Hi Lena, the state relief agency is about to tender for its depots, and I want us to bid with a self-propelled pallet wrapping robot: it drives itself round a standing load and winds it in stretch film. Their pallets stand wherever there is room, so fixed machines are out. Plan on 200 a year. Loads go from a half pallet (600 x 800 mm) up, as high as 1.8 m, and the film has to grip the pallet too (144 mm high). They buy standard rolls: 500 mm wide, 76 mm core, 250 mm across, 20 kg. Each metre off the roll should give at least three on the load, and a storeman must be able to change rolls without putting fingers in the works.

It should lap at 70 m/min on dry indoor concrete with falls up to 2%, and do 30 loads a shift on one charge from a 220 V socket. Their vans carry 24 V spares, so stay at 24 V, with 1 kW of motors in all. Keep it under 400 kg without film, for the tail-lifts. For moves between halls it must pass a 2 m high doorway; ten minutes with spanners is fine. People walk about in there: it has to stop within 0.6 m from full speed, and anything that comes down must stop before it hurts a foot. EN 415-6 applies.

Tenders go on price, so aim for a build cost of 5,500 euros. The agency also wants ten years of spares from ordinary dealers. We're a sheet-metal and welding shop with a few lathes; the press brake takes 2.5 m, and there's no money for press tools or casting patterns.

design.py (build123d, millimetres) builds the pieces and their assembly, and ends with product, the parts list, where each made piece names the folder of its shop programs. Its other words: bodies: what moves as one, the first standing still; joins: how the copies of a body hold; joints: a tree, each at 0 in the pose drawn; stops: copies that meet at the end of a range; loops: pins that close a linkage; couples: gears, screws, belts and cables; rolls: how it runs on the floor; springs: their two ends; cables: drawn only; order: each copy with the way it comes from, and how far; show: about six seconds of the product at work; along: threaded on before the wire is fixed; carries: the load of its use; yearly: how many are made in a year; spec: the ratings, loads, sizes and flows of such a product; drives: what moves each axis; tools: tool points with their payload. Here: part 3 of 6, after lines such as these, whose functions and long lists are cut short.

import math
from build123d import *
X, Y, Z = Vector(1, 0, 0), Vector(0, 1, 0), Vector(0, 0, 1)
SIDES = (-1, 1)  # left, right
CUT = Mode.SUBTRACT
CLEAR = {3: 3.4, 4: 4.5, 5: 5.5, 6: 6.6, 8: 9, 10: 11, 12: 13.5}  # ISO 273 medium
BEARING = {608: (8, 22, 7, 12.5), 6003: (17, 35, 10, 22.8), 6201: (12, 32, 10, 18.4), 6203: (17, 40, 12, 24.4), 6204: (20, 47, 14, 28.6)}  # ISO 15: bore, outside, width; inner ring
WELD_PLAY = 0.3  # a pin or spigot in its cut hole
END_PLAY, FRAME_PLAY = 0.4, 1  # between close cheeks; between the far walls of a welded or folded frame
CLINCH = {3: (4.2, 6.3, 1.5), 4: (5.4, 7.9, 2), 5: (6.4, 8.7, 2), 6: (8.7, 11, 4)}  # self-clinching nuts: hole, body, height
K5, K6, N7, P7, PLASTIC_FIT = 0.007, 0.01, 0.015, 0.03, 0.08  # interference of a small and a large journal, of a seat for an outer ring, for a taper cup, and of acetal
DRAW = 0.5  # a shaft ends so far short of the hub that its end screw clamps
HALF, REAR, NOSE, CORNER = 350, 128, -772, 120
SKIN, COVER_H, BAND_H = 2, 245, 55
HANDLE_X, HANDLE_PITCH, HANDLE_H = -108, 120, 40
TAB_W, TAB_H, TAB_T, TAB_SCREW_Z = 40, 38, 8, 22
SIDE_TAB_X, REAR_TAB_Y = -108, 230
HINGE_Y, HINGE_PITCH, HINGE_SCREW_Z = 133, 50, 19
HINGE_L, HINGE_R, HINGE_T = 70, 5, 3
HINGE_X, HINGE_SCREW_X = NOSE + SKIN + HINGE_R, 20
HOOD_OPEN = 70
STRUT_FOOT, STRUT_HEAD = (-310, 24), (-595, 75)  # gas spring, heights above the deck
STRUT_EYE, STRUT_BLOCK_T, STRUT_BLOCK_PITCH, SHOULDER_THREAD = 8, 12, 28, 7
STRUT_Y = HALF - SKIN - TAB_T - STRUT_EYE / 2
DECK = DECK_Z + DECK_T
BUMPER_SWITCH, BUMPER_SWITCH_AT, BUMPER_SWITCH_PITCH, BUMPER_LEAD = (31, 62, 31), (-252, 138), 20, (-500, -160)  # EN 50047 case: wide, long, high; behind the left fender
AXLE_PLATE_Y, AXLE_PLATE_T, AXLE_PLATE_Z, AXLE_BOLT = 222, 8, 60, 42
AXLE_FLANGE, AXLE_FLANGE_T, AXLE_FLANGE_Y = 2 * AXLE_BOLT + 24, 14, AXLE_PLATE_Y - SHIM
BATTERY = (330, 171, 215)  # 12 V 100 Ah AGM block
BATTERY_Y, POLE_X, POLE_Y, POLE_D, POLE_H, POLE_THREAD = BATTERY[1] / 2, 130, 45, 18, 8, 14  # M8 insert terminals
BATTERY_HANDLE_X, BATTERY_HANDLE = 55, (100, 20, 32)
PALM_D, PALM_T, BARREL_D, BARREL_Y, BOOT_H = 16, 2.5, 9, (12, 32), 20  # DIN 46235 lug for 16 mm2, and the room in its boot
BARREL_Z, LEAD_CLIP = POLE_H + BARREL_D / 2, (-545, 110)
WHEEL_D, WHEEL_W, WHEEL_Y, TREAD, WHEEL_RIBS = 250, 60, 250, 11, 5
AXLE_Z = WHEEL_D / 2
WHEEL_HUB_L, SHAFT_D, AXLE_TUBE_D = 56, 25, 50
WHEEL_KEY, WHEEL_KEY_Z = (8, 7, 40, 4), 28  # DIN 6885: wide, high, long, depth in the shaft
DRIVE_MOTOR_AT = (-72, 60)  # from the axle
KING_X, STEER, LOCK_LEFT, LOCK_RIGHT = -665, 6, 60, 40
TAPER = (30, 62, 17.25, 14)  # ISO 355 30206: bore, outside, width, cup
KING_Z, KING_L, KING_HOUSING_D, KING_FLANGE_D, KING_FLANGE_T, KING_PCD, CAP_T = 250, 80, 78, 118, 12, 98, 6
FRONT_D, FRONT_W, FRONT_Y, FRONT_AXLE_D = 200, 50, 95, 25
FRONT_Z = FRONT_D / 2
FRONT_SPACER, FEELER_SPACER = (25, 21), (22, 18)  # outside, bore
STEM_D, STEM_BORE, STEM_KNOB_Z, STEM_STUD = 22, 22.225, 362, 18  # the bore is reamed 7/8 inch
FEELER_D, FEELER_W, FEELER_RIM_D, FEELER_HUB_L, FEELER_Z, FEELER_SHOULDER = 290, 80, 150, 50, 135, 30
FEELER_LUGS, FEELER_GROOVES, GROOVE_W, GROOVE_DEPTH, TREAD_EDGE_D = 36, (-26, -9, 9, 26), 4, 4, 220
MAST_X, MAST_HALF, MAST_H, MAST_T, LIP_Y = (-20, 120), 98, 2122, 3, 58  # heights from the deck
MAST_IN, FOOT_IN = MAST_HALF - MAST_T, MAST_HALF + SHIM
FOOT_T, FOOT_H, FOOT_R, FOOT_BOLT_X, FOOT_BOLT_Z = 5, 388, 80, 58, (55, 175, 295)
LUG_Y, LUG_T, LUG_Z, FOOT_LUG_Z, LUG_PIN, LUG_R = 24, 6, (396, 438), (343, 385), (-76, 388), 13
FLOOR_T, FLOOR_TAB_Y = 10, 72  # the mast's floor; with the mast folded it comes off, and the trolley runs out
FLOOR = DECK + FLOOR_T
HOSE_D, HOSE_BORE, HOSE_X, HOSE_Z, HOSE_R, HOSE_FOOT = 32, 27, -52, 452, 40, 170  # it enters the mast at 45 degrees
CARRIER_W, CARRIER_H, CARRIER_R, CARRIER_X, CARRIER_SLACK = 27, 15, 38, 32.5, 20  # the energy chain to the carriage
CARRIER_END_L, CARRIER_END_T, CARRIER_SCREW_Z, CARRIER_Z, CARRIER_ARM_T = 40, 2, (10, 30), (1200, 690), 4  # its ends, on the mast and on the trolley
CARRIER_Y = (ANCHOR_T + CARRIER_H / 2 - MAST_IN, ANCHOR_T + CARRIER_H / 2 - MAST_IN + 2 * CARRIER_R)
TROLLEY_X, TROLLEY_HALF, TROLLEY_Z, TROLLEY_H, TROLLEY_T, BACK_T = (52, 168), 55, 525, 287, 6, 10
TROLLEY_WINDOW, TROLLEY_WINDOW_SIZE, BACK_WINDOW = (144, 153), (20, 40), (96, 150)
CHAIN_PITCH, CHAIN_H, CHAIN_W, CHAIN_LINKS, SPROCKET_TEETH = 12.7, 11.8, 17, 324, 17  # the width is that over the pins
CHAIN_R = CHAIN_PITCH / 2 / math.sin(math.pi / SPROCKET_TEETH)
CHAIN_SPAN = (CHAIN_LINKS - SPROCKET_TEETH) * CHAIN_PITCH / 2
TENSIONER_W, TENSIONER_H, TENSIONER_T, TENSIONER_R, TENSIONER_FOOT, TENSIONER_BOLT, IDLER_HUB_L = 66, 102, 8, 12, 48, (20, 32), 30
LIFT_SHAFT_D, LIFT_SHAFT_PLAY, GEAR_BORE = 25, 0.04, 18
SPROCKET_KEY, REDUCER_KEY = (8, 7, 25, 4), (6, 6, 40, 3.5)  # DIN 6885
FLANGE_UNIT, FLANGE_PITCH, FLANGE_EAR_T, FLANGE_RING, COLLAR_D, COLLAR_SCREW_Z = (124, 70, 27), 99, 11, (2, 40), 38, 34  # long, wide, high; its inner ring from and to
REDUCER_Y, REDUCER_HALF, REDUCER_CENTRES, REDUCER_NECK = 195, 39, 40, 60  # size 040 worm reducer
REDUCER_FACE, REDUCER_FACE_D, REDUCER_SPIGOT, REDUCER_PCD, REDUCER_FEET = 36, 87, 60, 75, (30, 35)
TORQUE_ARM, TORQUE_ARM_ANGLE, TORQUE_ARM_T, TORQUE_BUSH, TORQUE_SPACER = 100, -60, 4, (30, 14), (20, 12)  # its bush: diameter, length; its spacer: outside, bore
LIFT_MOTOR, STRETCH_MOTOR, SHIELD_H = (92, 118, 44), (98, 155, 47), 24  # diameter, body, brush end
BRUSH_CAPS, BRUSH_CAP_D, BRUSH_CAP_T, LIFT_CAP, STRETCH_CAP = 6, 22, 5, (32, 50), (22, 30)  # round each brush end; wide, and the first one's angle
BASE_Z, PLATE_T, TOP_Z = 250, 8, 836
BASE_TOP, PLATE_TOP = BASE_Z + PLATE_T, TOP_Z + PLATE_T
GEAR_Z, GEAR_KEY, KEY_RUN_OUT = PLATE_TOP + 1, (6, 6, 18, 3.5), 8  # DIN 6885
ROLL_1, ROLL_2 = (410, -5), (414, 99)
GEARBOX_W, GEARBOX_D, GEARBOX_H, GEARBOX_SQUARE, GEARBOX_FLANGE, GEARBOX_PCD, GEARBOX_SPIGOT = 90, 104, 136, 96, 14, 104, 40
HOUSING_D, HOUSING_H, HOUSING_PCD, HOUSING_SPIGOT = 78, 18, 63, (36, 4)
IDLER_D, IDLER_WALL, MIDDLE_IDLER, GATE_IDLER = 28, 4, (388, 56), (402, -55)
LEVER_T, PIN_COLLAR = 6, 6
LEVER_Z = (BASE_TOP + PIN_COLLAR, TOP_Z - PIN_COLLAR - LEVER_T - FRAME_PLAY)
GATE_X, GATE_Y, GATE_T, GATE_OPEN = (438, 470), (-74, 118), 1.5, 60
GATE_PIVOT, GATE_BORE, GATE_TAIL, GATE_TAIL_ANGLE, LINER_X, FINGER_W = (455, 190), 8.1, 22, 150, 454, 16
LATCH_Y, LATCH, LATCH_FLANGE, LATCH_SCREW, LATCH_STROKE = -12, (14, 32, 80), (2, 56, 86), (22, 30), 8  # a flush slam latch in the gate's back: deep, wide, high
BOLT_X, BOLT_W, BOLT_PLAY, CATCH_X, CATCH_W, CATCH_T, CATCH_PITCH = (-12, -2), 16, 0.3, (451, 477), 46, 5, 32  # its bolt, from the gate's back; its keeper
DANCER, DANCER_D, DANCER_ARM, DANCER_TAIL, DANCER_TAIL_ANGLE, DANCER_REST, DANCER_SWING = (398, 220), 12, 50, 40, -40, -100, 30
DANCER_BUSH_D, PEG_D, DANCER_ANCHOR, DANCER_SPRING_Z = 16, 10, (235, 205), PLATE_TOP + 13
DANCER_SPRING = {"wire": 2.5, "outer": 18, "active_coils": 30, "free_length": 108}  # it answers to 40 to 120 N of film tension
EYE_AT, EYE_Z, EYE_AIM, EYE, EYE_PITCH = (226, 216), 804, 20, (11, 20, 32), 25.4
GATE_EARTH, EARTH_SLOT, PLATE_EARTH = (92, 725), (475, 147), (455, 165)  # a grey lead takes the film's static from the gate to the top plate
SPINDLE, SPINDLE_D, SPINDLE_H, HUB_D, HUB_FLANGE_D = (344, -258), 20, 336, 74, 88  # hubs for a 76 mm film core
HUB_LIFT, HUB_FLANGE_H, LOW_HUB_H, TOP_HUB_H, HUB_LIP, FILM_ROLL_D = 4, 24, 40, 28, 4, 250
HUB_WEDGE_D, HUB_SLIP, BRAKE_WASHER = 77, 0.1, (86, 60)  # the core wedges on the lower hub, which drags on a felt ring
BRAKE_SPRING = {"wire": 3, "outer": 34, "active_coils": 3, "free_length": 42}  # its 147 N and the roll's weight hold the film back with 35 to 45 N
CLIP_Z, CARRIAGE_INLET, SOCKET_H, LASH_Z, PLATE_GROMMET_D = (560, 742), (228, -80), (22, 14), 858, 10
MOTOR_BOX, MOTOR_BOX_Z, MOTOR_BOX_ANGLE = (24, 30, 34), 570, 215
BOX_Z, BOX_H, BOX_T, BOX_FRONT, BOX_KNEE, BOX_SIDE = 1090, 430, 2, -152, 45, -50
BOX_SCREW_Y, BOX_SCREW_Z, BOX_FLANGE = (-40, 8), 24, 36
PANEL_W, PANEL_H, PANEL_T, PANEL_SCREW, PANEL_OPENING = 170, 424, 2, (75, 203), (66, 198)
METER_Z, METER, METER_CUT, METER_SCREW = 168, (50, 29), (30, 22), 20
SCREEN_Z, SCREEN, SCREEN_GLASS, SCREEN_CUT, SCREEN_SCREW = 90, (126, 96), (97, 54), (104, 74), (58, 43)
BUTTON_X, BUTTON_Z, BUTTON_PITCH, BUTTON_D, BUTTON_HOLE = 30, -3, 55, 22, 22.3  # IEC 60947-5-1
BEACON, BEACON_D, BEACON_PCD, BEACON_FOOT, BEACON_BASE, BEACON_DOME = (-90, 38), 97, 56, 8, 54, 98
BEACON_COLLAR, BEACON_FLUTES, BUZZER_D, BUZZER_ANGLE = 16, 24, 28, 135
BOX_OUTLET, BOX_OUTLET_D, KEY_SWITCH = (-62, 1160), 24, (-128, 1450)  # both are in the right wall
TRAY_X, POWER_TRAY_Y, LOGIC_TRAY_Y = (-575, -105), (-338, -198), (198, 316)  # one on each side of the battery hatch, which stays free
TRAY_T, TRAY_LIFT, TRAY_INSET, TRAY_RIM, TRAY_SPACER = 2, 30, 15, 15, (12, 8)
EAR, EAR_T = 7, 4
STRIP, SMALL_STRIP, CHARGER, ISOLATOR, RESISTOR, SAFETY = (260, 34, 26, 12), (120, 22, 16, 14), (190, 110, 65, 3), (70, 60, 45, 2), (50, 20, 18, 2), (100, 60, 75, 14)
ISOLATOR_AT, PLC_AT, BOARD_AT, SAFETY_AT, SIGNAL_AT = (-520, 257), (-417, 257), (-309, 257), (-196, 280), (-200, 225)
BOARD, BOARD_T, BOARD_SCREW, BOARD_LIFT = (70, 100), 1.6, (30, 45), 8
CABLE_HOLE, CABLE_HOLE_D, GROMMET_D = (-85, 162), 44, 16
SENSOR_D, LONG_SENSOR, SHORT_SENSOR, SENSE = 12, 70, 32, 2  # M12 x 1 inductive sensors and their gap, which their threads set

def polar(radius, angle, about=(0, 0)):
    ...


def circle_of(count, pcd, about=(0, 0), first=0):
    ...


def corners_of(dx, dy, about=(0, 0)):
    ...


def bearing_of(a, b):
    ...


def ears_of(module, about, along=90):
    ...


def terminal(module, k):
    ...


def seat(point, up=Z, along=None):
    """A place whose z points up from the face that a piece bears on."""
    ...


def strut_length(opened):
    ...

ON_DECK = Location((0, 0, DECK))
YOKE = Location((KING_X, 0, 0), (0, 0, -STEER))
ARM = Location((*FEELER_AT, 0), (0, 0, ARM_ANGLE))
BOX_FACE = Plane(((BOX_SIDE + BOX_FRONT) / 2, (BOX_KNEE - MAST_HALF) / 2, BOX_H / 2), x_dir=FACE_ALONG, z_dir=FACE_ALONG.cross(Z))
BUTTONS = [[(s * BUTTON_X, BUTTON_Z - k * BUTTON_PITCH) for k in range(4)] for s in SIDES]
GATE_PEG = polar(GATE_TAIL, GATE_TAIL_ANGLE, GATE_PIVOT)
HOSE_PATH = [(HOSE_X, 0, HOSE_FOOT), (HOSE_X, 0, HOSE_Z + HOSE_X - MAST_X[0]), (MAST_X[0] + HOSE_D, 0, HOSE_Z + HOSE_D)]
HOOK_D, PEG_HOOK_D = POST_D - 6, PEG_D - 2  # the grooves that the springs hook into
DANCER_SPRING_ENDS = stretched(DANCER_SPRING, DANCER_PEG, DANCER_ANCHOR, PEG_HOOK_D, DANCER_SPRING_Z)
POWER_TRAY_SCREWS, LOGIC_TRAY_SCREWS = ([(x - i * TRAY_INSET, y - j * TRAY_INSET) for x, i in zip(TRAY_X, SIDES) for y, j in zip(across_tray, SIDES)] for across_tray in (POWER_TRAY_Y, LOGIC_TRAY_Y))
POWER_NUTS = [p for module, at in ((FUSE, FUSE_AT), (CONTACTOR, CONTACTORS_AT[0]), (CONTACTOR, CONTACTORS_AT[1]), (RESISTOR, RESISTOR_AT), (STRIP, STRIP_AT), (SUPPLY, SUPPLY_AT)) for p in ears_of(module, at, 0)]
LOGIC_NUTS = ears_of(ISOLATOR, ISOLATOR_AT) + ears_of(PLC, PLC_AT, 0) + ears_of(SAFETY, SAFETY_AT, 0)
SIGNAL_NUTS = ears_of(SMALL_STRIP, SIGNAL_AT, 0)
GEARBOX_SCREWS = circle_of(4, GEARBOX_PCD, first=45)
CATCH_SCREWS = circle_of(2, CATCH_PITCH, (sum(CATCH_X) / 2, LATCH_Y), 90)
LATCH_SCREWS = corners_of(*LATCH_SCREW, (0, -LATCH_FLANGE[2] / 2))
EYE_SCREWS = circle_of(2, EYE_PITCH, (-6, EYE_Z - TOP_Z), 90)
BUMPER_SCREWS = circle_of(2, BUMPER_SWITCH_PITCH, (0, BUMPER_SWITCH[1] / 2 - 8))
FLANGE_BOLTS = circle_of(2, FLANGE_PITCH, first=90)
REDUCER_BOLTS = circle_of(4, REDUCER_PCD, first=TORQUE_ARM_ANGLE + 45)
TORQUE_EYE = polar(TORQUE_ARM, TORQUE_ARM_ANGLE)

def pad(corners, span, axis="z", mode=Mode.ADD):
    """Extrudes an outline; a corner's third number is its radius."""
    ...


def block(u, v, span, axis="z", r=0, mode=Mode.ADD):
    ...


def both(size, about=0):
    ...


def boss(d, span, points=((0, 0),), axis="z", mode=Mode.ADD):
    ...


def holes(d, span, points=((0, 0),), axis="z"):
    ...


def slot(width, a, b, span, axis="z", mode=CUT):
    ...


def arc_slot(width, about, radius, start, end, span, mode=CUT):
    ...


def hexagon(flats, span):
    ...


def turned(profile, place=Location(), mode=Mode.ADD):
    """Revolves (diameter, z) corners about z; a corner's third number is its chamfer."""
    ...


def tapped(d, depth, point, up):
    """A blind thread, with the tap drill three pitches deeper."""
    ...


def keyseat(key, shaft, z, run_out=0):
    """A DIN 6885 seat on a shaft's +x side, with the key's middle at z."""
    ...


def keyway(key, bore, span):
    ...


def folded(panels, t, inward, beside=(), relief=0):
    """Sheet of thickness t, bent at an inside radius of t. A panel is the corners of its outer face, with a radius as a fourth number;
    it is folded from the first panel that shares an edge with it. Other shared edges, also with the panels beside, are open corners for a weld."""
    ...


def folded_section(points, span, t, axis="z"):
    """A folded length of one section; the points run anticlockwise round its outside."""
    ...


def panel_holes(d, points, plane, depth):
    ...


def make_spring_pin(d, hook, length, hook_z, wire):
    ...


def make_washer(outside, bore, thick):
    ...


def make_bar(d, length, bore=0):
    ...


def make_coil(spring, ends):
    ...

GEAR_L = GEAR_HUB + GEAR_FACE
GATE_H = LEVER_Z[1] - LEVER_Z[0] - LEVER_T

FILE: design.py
def make_gate():
    (front, rear), (left, right) = GATE_X, GATE_Y
    back = (rear - GATE_T, rear)
    with BuildPart() as gate:
        folded_section([(front, left), (rear, left), (rear, right), (front + 12, right)], (0, GATE_H), GATE_T)
        holes(CLINCH[5][0], back, [(GATE_EARTH[0], GATE_EARTH[1] + GATE_H - LEVER_Z[1])], "x")
        block(both(LATCH[1] + FRAME_PLAY, LATCH_Y), (GATE_H - LATCH[2] - FRAME_PLAY, GATE_H + 5), back, "x", 1, CUT)
        holes(CLINCH[4][0], back, [(LATCH_Y + y, GATE_H + z) for y, z in LATCH_SCREWS], "x")
    return gate.part


def make_gate_liner():  # closes the gate to a box, so that the film's pull doesn't twist it
    with BuildPart() as liner:
        block((GATE_Y[0] + GATE_T, GATE_Y[1] - GATE_T), (0, GATE_H), (0, GATE_T), "x")
    return liner.part


def make_gate_arm():  # its fingers are arcs about the pivot, and pass the bearing housings
    (px, py), (front, rear), (left, right), through = GATE_PIVOT, GATE_X, GATE_Y, (0, LEVER_T)
    stop, clear = ROLL_1[0] + HOUSING_D / 2, ROLL_2[0] + HOUSING_D / 2 + 1
    with BuildPart() as arm:
        pad([(front, left, 2), (rear + 1, left, 3), (rear + 1, py + 10, 12), (px - 10, py + 10), (px - 10, right + 25, 10), (clear, right, 10), (clear, MIDDLE_IDLER[1], 10), (stop, MIDDLE_IDLER[1] - 16), (stop, GATE_IDLER[1]), (front, GATE_IDLER[1] - 5)], through)
        for idler in (MIDDLE_IDLER, GATE_IDLER):
            arc_slot(FINGER_W, GATE_PIVOT, math.dist(idler, GATE_PIVOT), bearing_of(GATE_PIVOT, idler), -90, through, Mode.ADD)
        slot(PEG_D + 10, GATE_PIVOT, GATE_PEG, through, mode=Mode.ADD)
        block((rear + BOLT_X[0] - BOLT_PLAY, rear + 5), both(BOLT_W + 2 * BOLT_PLAY, LATCH_Y), through, mode=CUT)
        holes(CLEAR[5], through, [MIDDLE_IDLER, GATE_IDLER])
        holes(GATE_BORE, through, [GATE_PIVOT])
        holes(PEG_D + WELD_PLAY, through, [GATE_PEG])
    return arm.part


def make_gate_catch():  # the keeper of the gate's bolt, under the top plate
    through = (-CATCH_T, 0)
    with BuildPart() as keeper:
        block(CATCH_X, both(CATCH_W, LATCH_Y), through, r=3)
        block((GATE_X[1] + BOLT_X[0] - FRAME_PLAY, GATE_X[1] + BOLT_X[1] + BOLT_PLAY), both(BOLT_W + 2 * FRAME_PLAY, LATCH_Y), through, mode=CUT)
        holes(4, through, CATCH_SCREWS)
    return keeper.part


def make_gate_peg():
    return make_bar(PEG_D, PLATE_TOP - LEVER_Z[1])


def make_dancer_shaft():
    return make_bar(DANCER_D, PLATE_TOP - BASE_Z - 2)


def make_dancer_arm(tail):
    through = (0, LEVER_T)
    with BuildPart() as arm:
        slot(24, (0, 0), (DANCER_ARM, 0), through, mode=Mode.ADD)
        if tail:
            peg = polar(DANCER_TAIL, DANCER_TAIL_ANGLE)
            slot(24, (0, 0), peg, through, mode=Mode.ADD)
            slot(24, (DANCER_ARM, 0), peg, through, mode=Mode.ADD)
            holes(PEG_D + WELD_PLAY, through, [peg])
        holes(DANCER_D + WELD_PLAY, through)
        holes(CLEAR[5], through, [(DANCER_ARM, 0)])
    return arm.part


def make_lower_dancer_arm():
    return make_dancer_arm(False)


def make_upper_dancer_arm():
    return make_dancer_arm(True)


def make_dancer_peg():
    return make_spring_pin(PEG_D, PEG_HOOK_D, DANCER_SPRING_Z + 6 - LEVER_Z[1], DANCER_SPRING_Z - LEVER_Z[1], DANCER_SPRING["wire"] + 0.5)


def make_dancer_anchor():
    return make_spring_pin(PEG_D + 0.04, PEG_HOOK_D, DANCER_SPRING_Z + 6 - TOP_Z, DANCER_SPRING_Z - TOP_Z, DANCER_SPRING["wire"] + 0.5)


def make_dancer_bush():
    with BuildPart() as bush:
        turned([(DANCER_D + 0.2, -PLATE_T + 1), (DANCER_BUSH_D + PLASTIC_FIT, -PLATE_T + 1, 0.5), (DANCER_BUSH_D + PLASTIC_FIT, 0), (20, 0), (20, PIN_COLLAR, 0.5), (DANCER_D + 0.2, PIN_COLLAR, 0.5)])
    return bush.part


def make_dancer_spring():
    return make_coil(DANCER_SPRING, DANCER_SPRING_ENDS)


def make_spindle():
    journal, _, width, _ = BEARING[6003]
    low, high, end = HUB_LIFT + LOW_HUB_H, SPINDLE_H - width, SPINDLE_H - DRAW
    with BuildPart() as spindle:
        turned([(0, DRAW), (journal, DRAW, 0.5), (journal, low), (SPINDLE_D, low), (SPINDLE_D, high), (journal, high), (journal, end, 0.5), (0, end)])
        tapped(8, 16, (0, 0, DRAW), -Z)
        tapped(6, 14, (0, 0, end), Z)
    return spindle.part


def make_hub_spacer():
    return make_bar(FEELER_SPACER[0], HUB_LIFT + LOW_HUB_H - BEARING[6003][2], FEELER_SPACER[1])


def make_brake_washer():
    return make_washer(*BRAKE_WASHER, HUB_LIFT)


def make_brake_spring():  # between the hub's floor and its bearing
    return make_bar(BRAKE_SPRING["outer"], LOW_HUB_H - HUB_LIP - BEARING[6003][2], BRAKE_SPRING["outer"] - 2 * BRAKE_SPRING["wire"])


def make_lower_hub():  # it slides on its bearing, so that the roll's weight and the spring bear on the felt
    bore, floor = BEARING[6003][1] + HUB_SLIP, FEELER_SPACER[0] + 2
    with BuildPart() as hub:
        turned([(floor, 0, 0.5), (HUB_FLANGE_D, 0, 1), (HUB_FLANGE_D, HUB_FLANGE_H, 2), (HUB_WEDGE_D, HUB_FLANGE_H), (HUB_WEDGE_D, HUB_FLANGE_H + 3), (HUB_D, LOW_HUB_H - 5), (HUB_D, LOW_HUB_H, 2),
                (bore, LOW_HUB_H, 0.5), (bore, HUB_LIP), (floor, HUB_LIP)])
    return hub.part

def make_upper_hub():
    outside, shoulder = BEARING[6003][1] - PLASTIC_FIT, TOP_HUB_H - HUB_LIP
    with BuildPart() as hub:
        turned([(outside, 0, 0.5), (HUB_D, 0, 2), (HUB_D, TOP_HUB_H, 4), (30, TOP_HUB_H, 0.5), (30, shoulder), (outside, shoulder)])
    return hub.part


# Control box and electrics

def box_outline():
    return [(MAST_X[0], MAST_HALF), (BOX_FRONT, MAST_HALF), (BOX_FRONT, BOX_KNEE), (BOX_SIDE, -MAST_HALF), (MAST_X[0], -MAST_HALF)]


def make_control_box():
    with BuildPart() as box:
        folded_section(box_outline(), (BOX_T, BOX_H - BOX_T), BOX_T)
        with BuildSketch(BOX_FACE):
            RectangleRounded(2 * PANEL_OPENING[0], 2 * PANEL_OPENING[1], 4)
        extrude(amount=-BOX_T, mode=CUT)
        panel_holes(CLINCH[4][0], corners_of(*PANEL_SCREW), BOX_FACE, BOX_T)
        holes(BUTTON_HOLE, (MAST_HALF - BOX_T, MAST_HALF), [(KEY_SWITCH[0], KEY_SWITCH[1] - BOX_Z)], "y")
        holes(BOX_OUTLET_D, (MAST_HALF - BOX_T, MAST_HALF), [(BOX_OUTLET[0], BOX_OUTLET[1] - BOX_Z)], "y")
    return box.part


def make_box_end(side):
    """The floor or the lid; its flange is screwed to the mast."""
    back, half, outline = MAST_X[0], MAST_HALF - 3 * BOX_T, box_outline()
    flat = [(back, half, 0), (back - 8, MAST_HALF, 0), *[(*c, 0, 2 * BOX_T) for c in outline[1:-1]], (back - 8, -MAST_HALF, 0), (back, -half, 0)]
    with BuildPart() as end:
        folded([flat, [(back, half, 0), (back, -half, 0), (back, -half, -side * BOX_FLANGE, 4), (back, half, -side * BOX_FLANGE, 4)]], BOX_T, -side * Z)
        holes(CLEAR[5], (back - BOX_T, back), [(y, -side * BOX_SCREW_Z) for y in BOX_SCREW_Y], "x")
        if side > 0:
            holes(CLEAR[4], (-BOX_T, 0), circle_of(3, BEACON_PCD, BEACON))
            holes(GROMMET_D, (-BOX_T, 0), [BEACON])
    return end.part


def make_box_floor():
    return make_box_end(-1)


def make_box_lid():
    return make_box_end(1)


def make_panel():
    through = (-PANEL_T, 0)
    with BuildPart() as panel:
        block(both(PANEL_W), both(PANEL_H), through, r=4)
        holes(CLEAR[4], through, corners_of(*PANEL_SCREW))
        block(both(METER_CUT[0] + 0.4), both(METER_CUT[1] + 0.4, METER_Z), through, r=1, mode=CUT)
        block(both(SCREEN_CUT[0] + 0.6), both(SCREEN_CUT[1] + 0.6, SCREEN_Z), through, r=1, mode=CUT)
        holes(CLEAR[3], through, corners_of(*SCREEN_SCREW, (0, SCREEN_Z)) + circle_of(2, 2 * METER_SCREW, (0, METER_Z)))
        holes(BUTTON_HOLE, through, BUTTONS[0][:1] + BUTTONS[1])
        holes(10.3, through, BUTTONS[0][1:])
    return panel.part


def tray_with(span, screws, nuts):
    folded_section([(span[0], TRAY_RIM), (span[0], 0), (span[1], 0), (span[1], TRAY_RIM)], TRAY_X, TRAY_T, "x")
    holes(CLEAR[6], (0, TRAY_T), screws)
    holes(CLINCH[4][0], (0, TRAY_T), nuts)


def make_electrical_tray():
    with BuildPart() as tray:
        tray_with(POWER_TRAY_Y, POWER_TRAY_SCREWS, POWER_NUTS)
    return tray.part


def make_logic_tray():
    with BuildPart() as tray:
        tray_with(LOGIC_TRAY_Y, LOGIC_TRAY_SCREWS, LOGIC_NUTS + SIGNAL_NUTS)
        holes(4.2, (0, TRAY_T), corners_of(*BOARD_SCREW, BOARD_AT))  # for M3 press-in stand-offs
    return tray.part


def make_tray_spacer():
    return make_bar(TRAY_SPACER[0], TRAY_LIFT, TRAY_SPACER[1])


def make_relay_board():
    with BuildPart() as board:
        block(both(BOARD[0]), both(BOARD[1]), (0, BOARD_T))
        holes(3.2, (0, BOARD_T), corners_of(*BOARD_SCREW))
    return board.part


# Bought pieces: standard parts

SOCKET = {3: 2, 4: 2.5, 5: 3, 6: 4, 8: 5, 10: 6}  # key sizes of button heads
FLATS = {5: 8, 6: 10, 8: 13, 10: 16, 12: 18, 20: 30}


def shank(d, length):
    turned([(0, 0), (d, 0), (d, -length, min(0.6, 0.12 * d)), (0, -length)])


def socket(flats, span):
    pad(circle_of(6, flats / math.cos(math.pi / 6)), span, mode=CUT)


def make_cap_screw(d, length):  # ISO 4762
    head, key = {4: (7, 3), 5: (8.5, 4), 6: (10, 5), 8: (13, 6), 10: (16, 8)}[d]
    with BuildPart() as screw:
        turned([(0, 0), (head, 0), (head, d, 0.1 * d), (0, d)])
        shank(d, length)
        socket(key, (0.45 * d, d))
    return screw.part


def make_button_screw(d, length):  # ISO 7380
    head, high = {3: 5.7, 4: 7.6, 5: 9.5, 6: 10.5, 8: 14}[d], 0.55 * d
    with BuildPart() as screw:
        turned([(0, 0), (head, 0), (head, 0.15 * high), (0.9 * head, 0.4 * high), (0.8 * d, high), (0, high)])
        shank(d, length)
        socket(SOCKET[d], (0.3 * high, high))
    return screw.part


def make_hex_bolt(d, length):  # ISO 4017
    with BuildPart() as bolt:
        hexagon(FLATS[d], (0, {5: 3.5, 6: 4, 8: 5.3, 10: 6.4, 12: 7.5}[d]))
        shank(d, length)
    return bolt.part


def make_set_screw(d, length):  # ISO 4026
    with BuildPart() as screw:
        shank(d, length)
        socket(d / 2, (-d / 2, 0))
    return screw.part


def make_shoulder_screw(shoulder):  # 8 mm shoulder, M6
    with BuildPart() as screw:
        turned([(0, 5), (13, 5, 0.5), (13, 0), (7.97, 0), (7.97, -shoulder), (6, -shoulder), (6, -shoulder - SHOULDER_THREAD, 0.6), (0, -shoulder - SHOULDER_THREAD)])
        socket(4, (1.5, 5))
    return screw.part


def make_nut(d, high, collar=0, flats=None):  # ISO 4032 and 4035; with a collar ISO 10511
    flats = flats or FLATS[d]
    with BuildPart() as nut:
        hexagon(flats, (0, high))
        if collar:
            turned([(0, high), (0.94 * flats, high), (0.8 * flats, high + collar), (0, high + collar)])
        holes(d, (0, high + collar))
    return nut.part


def make_clinch_nut(d):
    hole, body, high = CLINCH[d]
    with BuildPart() as nut:
        turned([(d, -0.9), (hole, -0.9), (hole, 0), (body, 0), (body, high), (d, high)])
    return nut.part


def make_key(key):  # DIN 6885 A; it lies along z on x = 0
    width, high, length, _ = key
    with BuildPart() as bar:
        slot(width, (0, (width - length) / 2), (0, (length - width) / 2), (0, high), "x", Mode.ADD)
    return bar.part


def ball_track(ring, width, play):
    return [(ring + 2 * play - deep, width / 2 + s * (width / 4 - play)) for deep, s in ((0, -1), (2, -1), (2, 1), (0, 1))]


def make_inner_ring(size):
    bore, _, width, ring = BEARING[size]
    with BuildPart() as inner:
        turned([(bore, 0, 0.4), (ring, 0), *ball_track(ring, width, 0), (ring, width), (bore, width, 0.4)])
    return inner.part


def make_outer_ring(size):  # with its balls and seals
    _, outside, width, ring = BEARING[size]
    seal = outside - 0.4 * (outside - ring)
    with BuildPart() as outer:
        turned([(ring + 0.1, 0.5), (seal, 0.5), (seal, 0), (outside, 0, 0.4), (outside, width, 0.4), (seal, width), (seal, width - 0.5), (ring + 0.1, width - 0.5), *ball_track(ring, width, 0.05)[::-1]])
    return outer.part


def make_taper_cone():
    bore, _, width, cup = TAPER
    with BuildPart() as cone:
        turned([(bore, 0, 1), (44, 0), (57, width - cup), (50, width - 1.25), (bore, width - 1.25, 1)])
    return cone.part


def make_taper_cup():
    _, outside, width, cup = TAPER
    with BuildPart() as ring:
        turned([(57.1, width - cup), (outside, width - cup), (outside, width, 1), (50.1, width), (50.1, width - 1.25)])
    return ring.part


def make_buffer(d, high, stud, long):
    with BuildPart() as buffer:
        turned([(0, 0), (d, 0), (d, high, 3), (0, high)])
        shank(stud, long)
    return buffer.part


# Bought pieces: wheels and drives

def make_tread(d, width):
    with BuildPart() as tread:
        turned([(d - 2 * TREAD, 0), (d, 0, 4), (d, width, 4), (d - 2 * TREAD, width)])
    return tread.part


def make_drive_wheel():
    rim = WHEEL_D - 2 * TREAD
    with BuildPart() as wheel:
        turned([(SHAFT_D, 0, 0.5), (70, 0), (76, 24), (rim - 26, 24), (rim - 16, 0), (rim, 0), (rim, WHEEL_W), (rim - 16, WHEEL_W), (rim - 26, 36), (76, 36), (70, WHEEL_HUB_L), (SHAFT_D, WHEEL_HUB_L, 0.5)])
        with BuildSketch(Plane.XY.offset(8)):
            with PolarLocations(rim / 4 + 14, WHEEL_RIBS):
                Rectangle(rim / 2 - 36, 8)
        extrude(amount=WHEEL_W - 16)
        keyway(WHEEL_KEY, SHAFT_D, (0, WHEEL_W))
    return wheel.part


def wheel_hub(size, long):
    """The inside of a hub with a ball bearing in each end."""
    _, outside, width, _ = BEARING[size]
    return [(outside - N7, long, 0.5), (outside - N7, long - width), (outside - 6, long - width), (outside - 6, width), (outside - N7, width), (outside - N7, 0, 0.5)]


def make_front_wheel():
    rim = FRONT_D - 2 * TREAD
    with BuildPart() as wheel:
        turned([(62, 0), (66, 14), (rim - 20, 14), (rim - 12, 0), (rim, 0), (rim, FRONT_W), (rim - 12, FRONT_W), (rim - 20, FRONT_W - 14), (66, FRONT_W - 14), (62, FRONT_W), *wheel_hub(6204, FRONT_W)])
    return wheel.part


def make_feeler_rim():
    long, mid = FEELER_HUB_L, FEELER_HUB_L / 2
    with BuildPart() as rim:
        turned([(48, 0), (48, mid - 3), (FEELER_RIM_D - 40, mid - 3), (FEELER_RIM_D - 8, -6), (FEELER_RIM_D, -6), (FEELER_RIM_D, long + 6), (FEELER_RIM_D - 8, long + 6), (FEELER_RIM_D - 40, mid + 3), (48, mid + 3), (48, long), *wheel_hub(6203, long)])
    return rim.part


def tyre_body(inset):
    with BuildSketch(Plane.XZ) as section:
        with Locations((FEELER_RIM_D / 2, 0)):
            Rectangle((FEELER_D - FEELER_RIM_D) / 2 - inset, FEELER_W - 2 * inset, align=(Align.MIN, Align.CENTER))
        fillet(section.vertices().group_by(Axis.X)[-1], FEELER_SHOULDER - inset)
        chamfer(section.vertices().group_by(Axis.X)[0], 10)
    revolve(section.sketch, Axis.Z)


def make_feeler_tyre():  # staggered blocks on a carcass; they run over both shoulders
    edges = (-FEELER_W / 2, *FEELER_GROOVES, FEELER_W / 2)
    with BuildPart() as tyre:
        tyre_body(0)
        for z in FEELER_GROOVES:
            turned([(TREAD_EDGE_D, z - GROOVE_W / 2), (FEELER_D + 2, z - GROOVE_W / 2), (FEELER_D + 2, z + GROOVE_W / 2), (TREAD_EDGE_D, z + GROOVE_W / 2)], mode=CUT)
        for row, (low, high) in enumerate(zip(edges, edges[1:])):
            with BuildSketch(Plane.XY.offset(low)):
                with PolarLocations(FEELER_D / 2, FEELER_LUGS, start_angle=row * 180 / FEELER_LUGS):
                    Rectangle(FEELER_D - TREAD_EDGE_D, GROOVE_W + 1)
            extrude(amount=high - low, mode=CUT)
        tyre_body(GROOVE_DEPTH)
    return tyre.part


def make_stem_knob():  # M10
    with BuildPart() as knob:
        turned([(10, 0), (30, 0), (50, 52), (42, 58), (0, 60), (0, STEM_STUD + 3), (10, STEM_STUD + 3)])
    return knob.part


STAR_STUD = 24


def make_star_knob():  # M8
    with BuildPart() as knob:
        boss(18, (0, 12))
        boss(42, (12, 24))
        holes(13, (12, 24), circle_of(6, 48))
        shank(8, STAR_STUD)
    return knob.part


def make_transaxle():  # gear case with the differential, and the axle tubes
    with BuildPart() as axle:
        boss(AXLE_TUBE_D, both(2 * (WHEEL_Y - 14)), axis="y")
        boss(150, both(80), axis="y")
        slot(108, (0, 0), DRIVE_MOTOR_AT, both(80), "y", Mode.ADD)
        boss(84, both(150), axis="y")
        for s in SIDES:
            flange = (s * (AXLE_FLANGE_Y - AXLE_FLANGE_T), s * AXLE_FLANGE_Y)
            block(both(AXLE_FLANGE), both(AXLE_FLANGE), flange, "y", 12)
            holes(10, flange, corners_of(AXLE_BOLT, AXLE_BOLT), "y")
            holes(30.06, (s * 60, s * WHEEL_Y), axis="y")
    return axle.part


def make_drive_motor():
    with BuildPart() as motor:
        turned([(0, 0), (100, 0), (100, 128, 4), (0, 128)])
    return motor.part


def make_drive_brake():  # with its release lever
    with BuildPart() as brake:
        turned([(0, 0), (82, 0), (82, 32, 4), (0, 32)])
        block((-6, 6), (30, 66), (20, 26), r=2)
    return brake.part


def make_half_shaft():  # z = 0 is the wheel's shoulder
    end = WHEEL_HUB_L - DRAW
    with BuildPart() as shaft:
        turned([(0, 60 - WHEEL_Y), (30, 60 - WHEEL_Y), (30, 0), (SHAFT_D, 0), (SHAFT_D, end, 1), (0, end)])
        holes(8, (end - 22, end))
        keyseat(WHEEL_KEY, SHAFT_D, WHEEL_KEY_Z)
    return shaft.part


def make_motor(size):  # it hangs from z = 0
    d, long, _ = size
    with BuildPart() as motor:
        boss(d, (-long, 0))
    return motor.part


def make_end_shield():
    with BuildPart() as shield:
        turned([(0, 0), (LIFT_MOTOR[0], 0), (LIFT_MOTOR[0], SHIELD_H, 6), (0, SHIELD_H)])
    return shield.part


def cap_seats(size, cap):
    d, _, long = size
    return [Rot(0, 0, cap[1] + k * 360 / BRUSH_CAPS) * seat((d / 2 - 1 - BRUSH_CAP_T, 0, -long / 2), X) for k in range(BRUSH_CAPS)]


def make_brush_cap(cap):  # with a slot for a driver
    with BuildPart() as cover:
        block(both(cap[0]), both(BRUSH_CAP_D), (0, BRUSH_CAP_T), r=BRUSH_CAP_D / 2 - 0.5)
        boss(BRUSH_CAP_D / 2, (0, BRUSH_CAP_T + 1))
        block(both(1.5), both(BRUSH_CAP_D / 2), (BRUSH_CAP_T, BRUSH_CAP_T + 1), mode=CUT)
    return cover.part


def make_brush_end(size, cap):
    d, _, long = size
    pocket = make_brush_cap(cap)
    with BuildPart() as end:
        turned([(0, 0), (d, 0), (d, -6), (d - 6, -8), (d - 6, -long, 8), (26, -long), (26, -long - 3, 1), (0, -long - 3)])
        with Locations(*cap_seats(size, cap)):
            add(pocket, mode=CUT)
    return end.part


def make_reducer():  # about its output shaft, with the worm upright in front of it
    worm, feet = -REDUCER_CENTRES, corners_of(*REDUCER_FEET)
    with BuildPart() as case:
        block((worm - 32, 50), both(100), both(2 * REDUCER_HALF - 8), "y", 6)
        for s in SIDES:
            block((worm - 24, -34), (s * 6, s * 42), (REDUCER_HALF - 9, REDUCER_HALF), "y", 3, CUT)
            block((worm - 24, -34), (s * 6, s * 42), (-REDUCER_HALF, 9 - REDUCER_HALF), "y", 3, CUT)
            block(both(40), (s * 5, s * 42), (worm - 32, worm - 27), "x", 4, CUT)
        boss(10, (worm - 33, worm - 24), feet, "x")
        holes(CLEAR[6], (worm - 33, worm - 25), feet, "x")
        boss(14, (worm - 35, worm - 27), axis="x")  # the oil plug
        pad(circle_of(6, 7), (worm - 35, worm - 31), "x", CUT)
        boss(REDUCER_FACE_D, both(2 * REDUCER_FACE), axis="y")
        boss(REDUCER_SPIGOT, both(2 * REDUCER_HALF - 2), axis="y")
        for s in SIDES:
            holes(6, (s * (REDUCER_FACE - 10), s * REDUCER_FACE), REDUCER_BOLTS, "y")
        boss(56, (-REDUCER_NECK, -40), [(worm, 0)])
        boss(LIFT_MOTOR[0] - 8, (-REDUCER_NECK, 7 - REDUCER_NECK), [(worm, 0)])
        holes(30.06, both(2 * REDUCER_HALF), axis="y")
        holes(40.2, both(20), axis="y")
    return case.part


def make_torque_arm():  # the reducer's own, with a steel sleeve in a rubber bush
    through, (bush, long) = both(TORQUE_ARM_T), TORQUE_BUSH
    spread = math.degrees(math.acos((REDUCER_FACE_D - bush) / 2 / TORQUE_ARM))
    with BuildPart() as arm:
        pad([polar(d / 2, TORQUE_ARM_ANGLE + s * spread, at) for s in SIDES for d, at in ((REDUCER_FACE_D, (0, 0)), (bush, TORQUE_EYE))[::-s]], through, "y")
        boss(REDUCER_FACE_D, through, axis="y")
        boss(bush, both(long - 2), [TORQUE_EYE], "y")
        boss(TORQUE_SPACER[0], both(long), [TORQUE_EYE], "y")
        holes(10.2, both(long), [TORQUE_EYE], "y")
        holes(REDUCER_SPIGOT + 0.2, through, axis="y")
        holes(CLEAR[6], through, REDUCER_BOLTS, "y")
    return arm.part


def make_flange_bearing():  # the housing with the outer ring, which tilts in it
    long, wide, high = FLANGE_UNIT
    with BuildPart() as housing:
        slot(long - FLANGE_PITCH, *FLANGE_BOLTS, (0, FLANGE_EAR_T), mode=Mode.ADD)
        pad([(wide / 2 - 2, 0), (0, long / 2 - 2), (2 - wide / 2, 0), (0, 2 - long / 2)], (0, FLANGE_EAR_T))
        turned([(0, 0), (wide, 0), (wide, high, 5), (0, high)])
        holes(11.5, (0, FLANGE_EAR_T), FLANGE_BOLTS)
        holes(34.06, (0, high))
        holes(40.1, both(8.1, high / 2))
    return housing.part


def make_flange_ring():  # the inner ring with its locking collar
    start, end = FLANGE_RING
    with BuildPart() as ring:
        boss(34, FLANGE_RING)
        boss(40, both(8, FLANGE_UNIT[2] / 2))
        boss(COLLAR_D, (FLANGE_UNIT[2] + 1, end))
        turned([(0, start), (LIFT_SHAFT_D + 1, start), (LIFT_SHAFT_D, start + 0.5), (LIFT_SHAFT_D, end - 0.5), (LIFT_SHAFT_D + 1, end), (0, end)], mode=CUT)
        holes(6, (0, COLLAR_D), [(0, COLLAR_SCREW_Z)], "y")
    return ring.part


def make_reducer_shaft():  # the hollow output
    with BuildPart() as shaft:
        boss(30, both(2 * REDUCER_HALF))
        boss(40, both(19.9))
        holes(GEAR_BORE, both(2 * REDUCER_HALF))
        keyway(REDUCER_KEY, GEAR_BORE, both(2 * REDUCER_HALF))
    return shaft.part


def sprocket_teeth():
    boss(2 * CHAIN_R + 6, both(7.2))
    holes(8.6, both(7.2), circle_of(SPROCKET_TEETH, 2 * CHAIN_R))
    boss(2 * CHAIN_R - CHAIN_H - 0.1, both(CHAIN_W))


SET_SCREW_Z = 16


def make_sprocket():
    with BuildPart() as sprocket:
        sprocket_teeth()
        boss(48, (0, 24))
        holes(LIFT_SHAFT_D, (-CHAIN_W, 24))
        keyway(SPROCKET_KEY, LIFT_SHAFT_D, (-CHAIN_W, 24))
        holes(6, (0, 24), [(0, SET_SCREW_Z)], "y")
    return sprocket.part


def make_idler_sprocket():
    with BuildPart() as sprocket:
        sprocket_teeth()
        holes(22.1, both(CHAIN_W))
        holes(30.1, both(8.1))
    return sprocket.part


def make_idler_hub():  # the inner ring of its bearing
    with BuildPart() as hub:
        boss(22, both(IDLER_HUB_L))
        boss(30, both(8))
        holes(12.1, both(IDLER_HUB_L))
    return hub.part


def make_chain():
    with BuildPart() as chain:
        ends = (0, 0), (0, -CHAIN_SPAN)
        slot(2 * CHAIN_R + CHAIN_H, *ends, both(CHAIN_W), "y", Mode.ADD)
        slot(2 * CHAIN_R - CHAIN_H, *ends, both(CHAIN_W), "y")
        slot(2 * CHAIN_R + 8, *ends, both(7.8), "y")
    return chain.part


def make_stretch_gearbox():  # it hangs from z = 0
    with BuildPart() as case:
        block(both(GEARBOX_W), both(GEARBOX_W), (-GEARBOX_SQUARE, 0), r=8)
        holes(20, (-GEARBOX_SQUARE, -GEARBOX_FLANGE), GEARBOX_SCREWS)
        holes(22, (-GEARBOX_SQUARE, -GEARBOX_FLANGE), circle_of(4, GEARBOX_PCD + 16, first=45))
        turned([(0, -GEARBOX_SQUARE), (GEARBOX_D, -GEARBOX_SQUARE), (GEARBOX_D, -GEARBOX_SQUARE - 10), (STRETCH_MOTOR[0], -GEARBOX_SQUARE - 12), (STRETCH_MOTOR[0], -GEARBOX_H), (0, -GEARBOX_H)])
        boss(GEARBOX_SPIGOT, (0, 4))
        holes(22.06, (-40, 4))
        holes(CLEAR[6], (-GEARBOX_FLANGE, 0), GEARBOX_SCREWS)
    return case.part


def make_stretch_shaft():  # z = 0 is the gear's shoulder
    end = GEAR_L - DRAW
    with BuildPart() as shaft:
        turned([(0, TOP_Z - 40 - GEAR_Z), (22, TOP_Z - 40 - GEAR_Z), (22, 0), (GEAR_BORE - 0.02, 0), (GEAR_BORE - 0.02, end, 0.5), (0, end)])
        holes(6, (end - 16, end))
        keyseat(GEAR_KEY, GEAR_BORE, GEAR_L / 2, KEY_RUN_OUT)
    return shaft.part


# Bought pieces: fittings

def hinge_knuckle(spans):
    for span in spans:
        boss(2 * HINGE_R, span, axis="y")


def make_hinge_leaf():  # on the deck, with the pin
    ends = [(s * 15.1, s * HINGE_L / 2) for s in SIDES]
    with BuildPart() as leaf:
        hinge_knuckle(ends)
        boss(5, both(HINGE_L), axis="y")
        block((HINGE_R + 1, 30), both(HINGE_L), (-HINGE_R, 0))
        for span in ends:
            block((0, HINGE_R + 1), span, (-HINGE_R, HINGE_T - HINGE_R))
        holes(5, (-HINGE_R, 0), circle_of(2, HINGE_PITCH, (HINGE_SCREW_X, 0), 90))
    return leaf.part


def make_hinge_flap():  # on the hood
    with BuildPart() as flap:
        hinge_knuckle([both(30)])
        block((-HINGE_R, 0), both(HINGE_L), (HINGE_R + 1, 22))
        block((-HINGE_R, HINGE_T - HINGE_R), both(30), (0, HINGE_R + 1))
        holes(5.06, both(30), axis="y")
        holes(5, (-HINGE_R, 0), circle_of(2, HINGE_PITCH, (0, HINGE_SCREW_Z - HINGE_R)), "x")
    return flap.part


STRUT_STROKE = strut_length(HOOD_OPEN) - strut_length(0)
STRUT_TUBE = (26, strut_length(0) - 40)


def strut_eye(z, toward):
    boss(16, both(STRUT_EYE - 0.2), [(0, z)], "y")
    block((-5, 5), (z, z + toward * 28), both(STRUT_EYE - 0.2), "y")
    holes(8.05, both(STRUT_EYE), [(0, z)], "y")


def make_strut_tube():
    with BuildPart() as tube:
        strut_eye(0, 1)
        boss(18, STRUT_TUBE)
        holes(14.06, (STRUT_TUBE[0] + 6, STRUT_TUBE[1] - 10))
        holes(7.56, (STRUT_TUBE[1] - 10, STRUT_TUBE[1]))
    return tube.part


def make_strut_rod():
    piston = STRUT_TUBE[1] - 10 - STRUT_STROKE
    with BuildPart() as rod:
        strut_eye(strut_length(0), -1)
        boss(7.5, (piston, strut_length(0) - 20))
        boss(14, (piston - 10, piston))
    return rod.part


def make_handle():
    half = HANDLE_PITCH / 2
    with BuildPart() as handle:
        pad([(-half - 12, 0), (-half - 8, HANDLE_H, 10), (half + 8, HANDLE_H, 10), (half + 12, 0), (half - 10, 0), (half - 10, HANDLE_H - 9, 6), (10 - half, HANDLE_H - 9, 6), (10 - half, 0)], both(22), "x")
        holes(6, (0, 14), circle_of(2, HANDLE_PITCH, first=90))
    return handle.part


def make_hose():  # from under the covers into the mast; its end is cut on the slant
    with BuildPart() as hose:
        with BuildLine() as path:
            FilletPolyline(*HOSE_PATH, radius=HOSE_R)
        with BuildSketch(Plane(HOSE_PATH[0])):
            Circle(HOSE_D / 2)
            Circle(HOSE_BORE / 2, mode=CUT)
        sweep(path=path.wire())
        split(bisect_by=Plane.YZ.offset(MAST_X[0] + MAST_T + 3), keep=Keep.BOTTOM)
    return hose.part


def make_grommet(t, d=GROMMET_D, wall=3.5):
    bore = d - 2 * wall
    with BuildPart() as grommet:
        turned([(bore, -t - 2), (d + 2, -t - 2, 1), (d + 2, -t), (d, -t), (d, 0), (d + 5, 0), (d + 5, 2, 1), (bore, 2)])
    return grommet.part


def make_trolley_grommet():
    wide, high = TROLLEY_WINDOW_SIZE
    with BuildPart() as grommet:
        block(both(wide), both(high), (-TROLLEY_T, 0), r=3)
        for span in ((0, 1.5), (-TROLLEY_T - 1.5, -TROLLEY_T)):
            block(both(wide + 3), both(high + 3), span, r=4.5)
        block(both(wide - 4), both(high - 4), (-TROLLEY_T - 1.5, 1.5), r=1, mode=CUT)
    return grommet.part


def make_battery_lug():  # its barrel points along +y
    palm = (POLE_H, POLE_H + PALM_T)
    with BuildPart() as lug:
        boss(PALM_D, palm)
        block(both(BARREL_D), (0, BARREL_Y[0] + 4), palm)
        boss(BARREL_D, BARREL_Y, [(0, BARREL_Z)], "y")
        holes(8.4, palm)
    return lug.part


def make_pole_boot():  # stretched 4% over the pole, it covers the bolt and the lug
    bore = POLE_D - 0.7
    with BuildPart() as boot:
        turned([(0, 0), (POLE_D + 6, 0), (POLE_D + 6, BOOT_H + 3, 2), (0, BOOT_H + 3)])
        block(both(BARREL_D + 6), (0, BOOT_H + 1), (0, BARREL_Y[1]), "y")
        holes(bore, (0, BOOT_H))
        slot(BARREL_D + 1, (0, -BOOT_H), (0, BARREL_Z), (0, BARREL_Y[1]), "y")
    return boot.part


def make_cable_clip():
    with BuildPart() as clip:
        block(both(32), both(12), (0, EAR_T), r=3)
        for s in SIDES:
            block((s * 7, s * 14), both(12), (EAR_T, 10))
        holes(CLEAR[4], (0, EAR_T))
    return clip.part


def make_carrier_end():  # an end bracket of the energy chain, with its floor on y = 0
    with BuildPart() as bracket:
        block(both(CARRIER_W), (0, CARRIER_H), (0, CARRIER_END_L))
        block(both(CARRIER_W - 8), (CARRIER_END_T, CARRIER_H), (0, CARRIER_END_L), mode=CUT)
        holes(CLEAR[4], (0, CARRIER_END_T), [(0, z) for z in CARRIER_SCREW_Z], "y")
    return bracket.part


def make_socket():  # M20 x 1.5, with its plug below
    plug, socket = SOCKET_H
    with BuildPart() as connector:
        turned([(0, -plug), (18, -plug), (26, 8 - plug), (26, 0), (20, 0), (20, socket, 1), (0, socket)])
    return connector.part


def make_motor_box():
    deep, wide, high = MOTOR_BOX
    with BuildPart() as box:
        block(both(wide), both(high), (0, deep), "x", 6)
    return box.part


SLIDER_W, SLIDER_Z, BOLT_TOP = 26, (-66, -6), LEVER_T + PIN_COLLAR + FRAME_PLAY - 0.5


def make_gate_latch():  # x = 0 is the gate's back, and z = 0 its top edge; the spring inside is left out
    deep, wide, high = LATCH
    with BuildPart() as case:
        block((-deep, 0), both(wide), (-high, 0))
        block(both(LATCH_FLANGE[1]), (-LATCH_FLANGE[2], 0), (0, LATCH_FLANGE[0]), "x", 3)
        block((BOLT_X[0] - 0.1, BOLT_X[1] + 0.1), both(SLIDER_W + 0.2), (SLIDER_Z[0] - LATCH_STROKE, SLIDER_Z[1]), mode=CUT)
        block((BOLT_X[0] - 0.1, BOLT_X[1] + 0.1), both(BOLT_W + 0.2), (SLIDER_Z[1], 0), mode=CUT)
        block(both(SLIDER_W - 4), (SLIDER_Z[0], SLIDER_Z[1] - LATCH_STROKE - 4), (BOLT_X[1], LATCH_FLANGE[0]), "x", 3, CUT)
        holes(CLEAR[4], (0, LATCH_FLANGE[0]), LATCH_SCREWS, "x")
    return case.part


def make_gate_bolt():  # a finger in its cup draws it down and pulls the gate open; its bevel lets the gate slam shut
    front, back = BOLT_X
    with BuildPart() as bolt:
        block(BOLT_X, both(SLIDER_W), SLIDER_Z)
        pad([(front, SLIDER_Z[1]), (back, SLIDER_Z[1]), (back, BOLT_TOP), (back - 2, BOLT_TOP), (front, BOLT_TOP - 6)], both(BOLT_W), "y")
        block(both(SLIDER_W - 4), (SLIDER_Z[0] + 10, SLIDER_Z[1] - 14), (front + 1.5, back), "x", 3, CUT)
    return bolt.part


# Bought pieces: electrics

def make_battery():
    long, wide, high = BATTERY
    with BuildPart() as battery:
        block(both(long), both(wide), (0, high), r=6)
        chamfer(battery.faces().sort_by(Axis.Z)[0].edges(), 3)
        boss(POLE_D, (high, high + POLE_H), [(s * POLE_X, POLE_Y) for s in SIDES])
        holes(8, (high + POLE_H - POLE_THREAD, high + POLE_H), [(s * POLE_X, POLE_Y) for s in SIDES])
        grip, grip_w, grip_h = BATTERY_HANDLE
        for s in SIDES:
            block(both(grip, s * BATTERY_HANDLE_X), (high - 8, high + grip_h), both(grip_w), "y", 6)
            block(both(grip - 12, s * BATTERY_HANDLE_X), (high, high + grip_h - 6), both(grip_w), "y", 2, CUT)
    return battery.part


def make_module(size, fins=0):  # a housed unit along y, with a row of terminals on top
    long, wide, high, ways = size
    with BuildPart() as module:
        block(both(wide), both(long), (0, high), r=2)
        block(both(min(wide, 30)), both(long + 4 * EAR), (0, EAR_T), r=3)
        holes(CLEAR[4], (0, EAR_T), ears_of(size, (0, 0)))
        for k in range(fins):
            block(both(3, -wide / 2 + 6 + 6 * k), both(long), (high - 12, high), mode=CUT)
        for k in range(ways):
            x, y, z = terminal(size, k)
            block(both(14, x), both(long / ways - 2, y), (z, high), mode=CUT)
    return module.part


def make_isolator():
    high = ISOLATOR[2]
    with BuildPart() as switch:
        add(make_module(ISOLATOR))
        boss(30, (high, high + 12), [(-10, 0)])
        block(both(8, -10), both(50), (high + 12, high + 30), r=3)
    return switch.part


def make_sensor(length):  # M12 x 1; z = 0 is the sensing face
    with BuildPart() as sensor:
        turned([(0, 0), (SENSOR_D, 0, 0.6), (SENSOR_D, length, 0.6), (0, length)])
    return sensor.part


def make_photo_eye():  # it looks along +y, and hangs under z = 0
    (thick, long, high), middle = EYE, EYE_Z - TOP_Z
    with BuildPart() as eye:
        block(both(long), both(high, middle), (0, thick), "x", 1)
        boss(8, (long / 2, long / 2 + 1), [(thick / 2, middle + s * 6) for s in SIDES], "y")
        holes(CLEAR[3], (0, thick), EYE_SCREWS, "x")
    return eye.part

def make_bumper_switch():  # the band's cord hooks into its eye and holds it shut; pushed in or taken off, the band lets it open
    wide, long, high = BUMPER_SWITCH
    head = -long / 2 - 12
    with BuildPart() as switch:
        block(both(wide), both(long), (0, high), r=2)
        block(both(wide - 4), (head - 12, -long / 2), (2, high - 2))
        boss(8, (high - 2, high + 14), [(0, head)])
        boss(18, both(4), [(head, high + 20)], "x")
        holes(9, both(4), [(head, high + 20)], "x")
        boss(20, (long / 2, long / 2 + 18), [(0, high / 2)], "y")
        holes(CLEAR[4], (0, high), BUMPER_SCREWS)
    return switch.part


BUTTON_DEPTH = 42


def make_button(high=12):  # M22 x 1, with its contact block
    with BuildPart() as button:
        turned([(0, -BUTTON_DEPTH), (BUTTON_D, -BUTTON_DEPTH, 1), (BUTTON_D, 0), (29, 0), (29, high, 1), (22, high), (22, high - 4), (0, high - 4)])
    return button.part


def make_button_cap():
    with BuildPart() as cap:
        turned([(0, 0), (21.9, 0), (21.9, 5, 1), (0, 5)])
    return cap.part


def make_lamp():
    with BuildPart() as lamp:
        turned([(0, -BUTTON_DEPTH), (BUTTON_D, -BUTTON_DEPTH, 1), (BUTTON_D, 0), (29, 0), (29, 13, 4), (0, 13)])
    return lamp.part


def make_stop_button():
    with BuildPart() as button:
        turned([(0, -BUTTON_DEPTH), (BUTTON_D, -BUTTON_DEPTH, 1), (BUTTON_D, 0), (29, 0), (29, 11), (20, 11), (20, 18), (40, 18), (40, 27), (30, 31), (0, 32)])
    return button.part


def make_key_switch():
    with BuildPart() as switch:
        turned([(0, -BUTTON_DEPTH), (BUTTON_D, -BUTTON_DEPTH, 1), (BUTTON_D, 0), (29, 0), (29, 12, 2), (0, 12)])
        block(both(2), both(8), (4, 12), mode=CUT)
    return switch.part


def make_potentiometer():  # M10 x 0.75
    with BuildPart() as pot:
        turned([(0, -22), (24, -22), (24, -PANEL_T), (10, -PANEL_T), (10, 6), (6, 6), (6, 18, 0.5), (0, 18)])
    return pot.part


def make_dial_knob():
    with BuildPart() as knob:
        turned([(6, 0), (17, 0), (15, 15, 1), (0, 15), (0, 11), (6, 11)])
    return knob.part


def make_instrument(front, body, deep, screws, glass):
    with BuildPart() as case:
        block(both(front[0]), both(front[1]), (0, 6), r=2)
        block(both(body[0]), both(body[1]), (-deep, 0), r=1)
        block(both(glass[0]), both(glass[1]), (4, 6), mode=CUT)
        holes(3, (0, 4.5), screws)
    return case.part


def make_screen_glass():
    with BuildPart() as glass:
        block(both(SCREEN_GLASS[0]), both(SCREEN_GLASS[1]), (4, 5.5))
    return glass.part


def make_beacon_base():
    with BuildPart() as base:
        turned([(0, BEACON_FOOT), (BEACON_D - 4, BEACON_FOOT, 2), (BEACON_D - 2, BEACON_FOOT + BEACON_BASE), (0, BEACON_FOOT + BEACON_BASE)])
        boss(12, (0, BEACON_FOOT), circle_of(3, BEACON_PCD))
        turned([(0, 0), (BUZZER_D, 0), (BUZZER_D, 10, 1), (0, 10)], Rot(0, 0, BUZZER_ANGLE) * seat((BEACON_D / 2 - 8, 0, BEACON_FOOT + BEACON_BASE / 2), X))
        holes(4, (0, 10), circle_of(3, BEACON_PCD))
    return base.part


def make_beacon_dome():
    foot, head = (BEACON_D / 2 - 1, BEACON_COLLAR), (BEACON_D / 2 - 5, BEACON_DOME)
    flute = seat((foot[0] + 4, 0, foot[1] + 3), (head[0] - foot[0], 0, head[1] - foot[1]))
    with BuildPart() as dome:
        with BuildSketch(Plane.XZ) as section:
            Polygon((0, 0), (BEACON_D / 2 + 1, 0), (BEACON_D / 2 + 1, BEACON_COLLAR - 2), foot, head, (0, BEACON_DOME), align=None)
            fillet(section.vertices().group_by(Axis.Y)[-1].sort_by(Axis.X)[-1], 32)
        revolve(axis=Axis.Z)
        with Locations(*[Rot(0, 0, (k + 0.5) * 360 / BEACON_FLUTES) * flute for k in range(BEACON_FLUTES)]):
            Cylinder(5.5, BEACON_DOME, align=(Align.CENTER, Align.CENTER, Align.MIN), mode=CUT)
    return dome.part


# Places of the wheels, shafts and rollers

REAR_HUBS = [seat((0, s * WHEEL_Y, AXLE_Z), s * Y) for s in SIDES]
FRONT_HUBS = [YOKE * seat((0, s * FRONT_Y, FRONT_Z), s * Y) for s in SIDES]
ON_ARM = YOKE * ARM
FEELER_HUB = ON_ARM * seat((0, 0, FEELER_Z + FEELER_HUB_L / 2), -Z)
WHEEL_ENDS = [hub * Pos(Z=long) for hubs, long in ((REAR_HUBS, WHEEL_HUB_L), (FRONT_HUBS, FRONT_W), ([FEELER_HUB], FEELER_HUB_L)) for hub in hubs]
KING_BEARINGS = [seat((KING_X, 0, KING_Z)), seat((KING_X, 0, KING_Z + KING_L), -Z)]
FRONT_BEARINGS = [hub * Pos(Z=z) for hub in FRONT_HUBS for z in (0, FRONT_W - BEARING[6204][2])]
FEELER_BEARINGS = [FEELER_HUB * Pos(Z=z) for z in (0, FEELER_HUB_L - BEARING[6203][2])]
HINGES = [Location((HINGE_X, s * HINGE_Y, DECK + HINGE_R)) for s in SIDES]
STRUT_ENDS = [Vector(x, STRUT_Y, DECK + z) for x, z in (STRUT_FOOT, STRUT_HEAD)]
STRUT_WAY = (STRUT_ENDS[1] - STRUT_ENDS[0]).normalized()
STRUT_AT = seat(STRUT_ENDS[0], STRUT_WAY, Y.cross(STRUT_WAY))
COVER_TABS = [seat((SIDE_TAB_X, s * (HALF - SKIN), DECK + TAB_SCREW_Z), s * Y, -s * X) for s in SIDES] + [seat((REAR - SKIN, s * REAR_TAB_Y, DECK + TAB_SCREW_Z), X) for s in SIDES]
GUARD_TABS = [seat((MAST_X[1], 0, DECK + z), X, along) for z, along in ((FLOOR_T + TAB_SCREW_Z, Y), (MAST_H - TAB_SCREW_Z, -Y))]
FLOOR_TABS = [seat((MAST_X[1] - MAST_T, s * FLOOR_TAB_Y, FLOOR + TAB_SCREW_Z), X) for s in SIDES]
MAST_PIN_AT = ON_DECK * Pos(LUG_PIN[0], 0, LUG_PIN[1])
CARRIER_ENDS = [Location((CARRIER_X, y - CARRIER_H / 2, z)) for y, z in zip(CARRIER_Y, CARRIER_Z)]
FOOT_BOLTS = [seat((FOOT_BOLT_X, s * (FOOT_IN + FOOT_T), DECK + z), s * Y) for s in SIDES for z in FOOT_BOLT_Z]
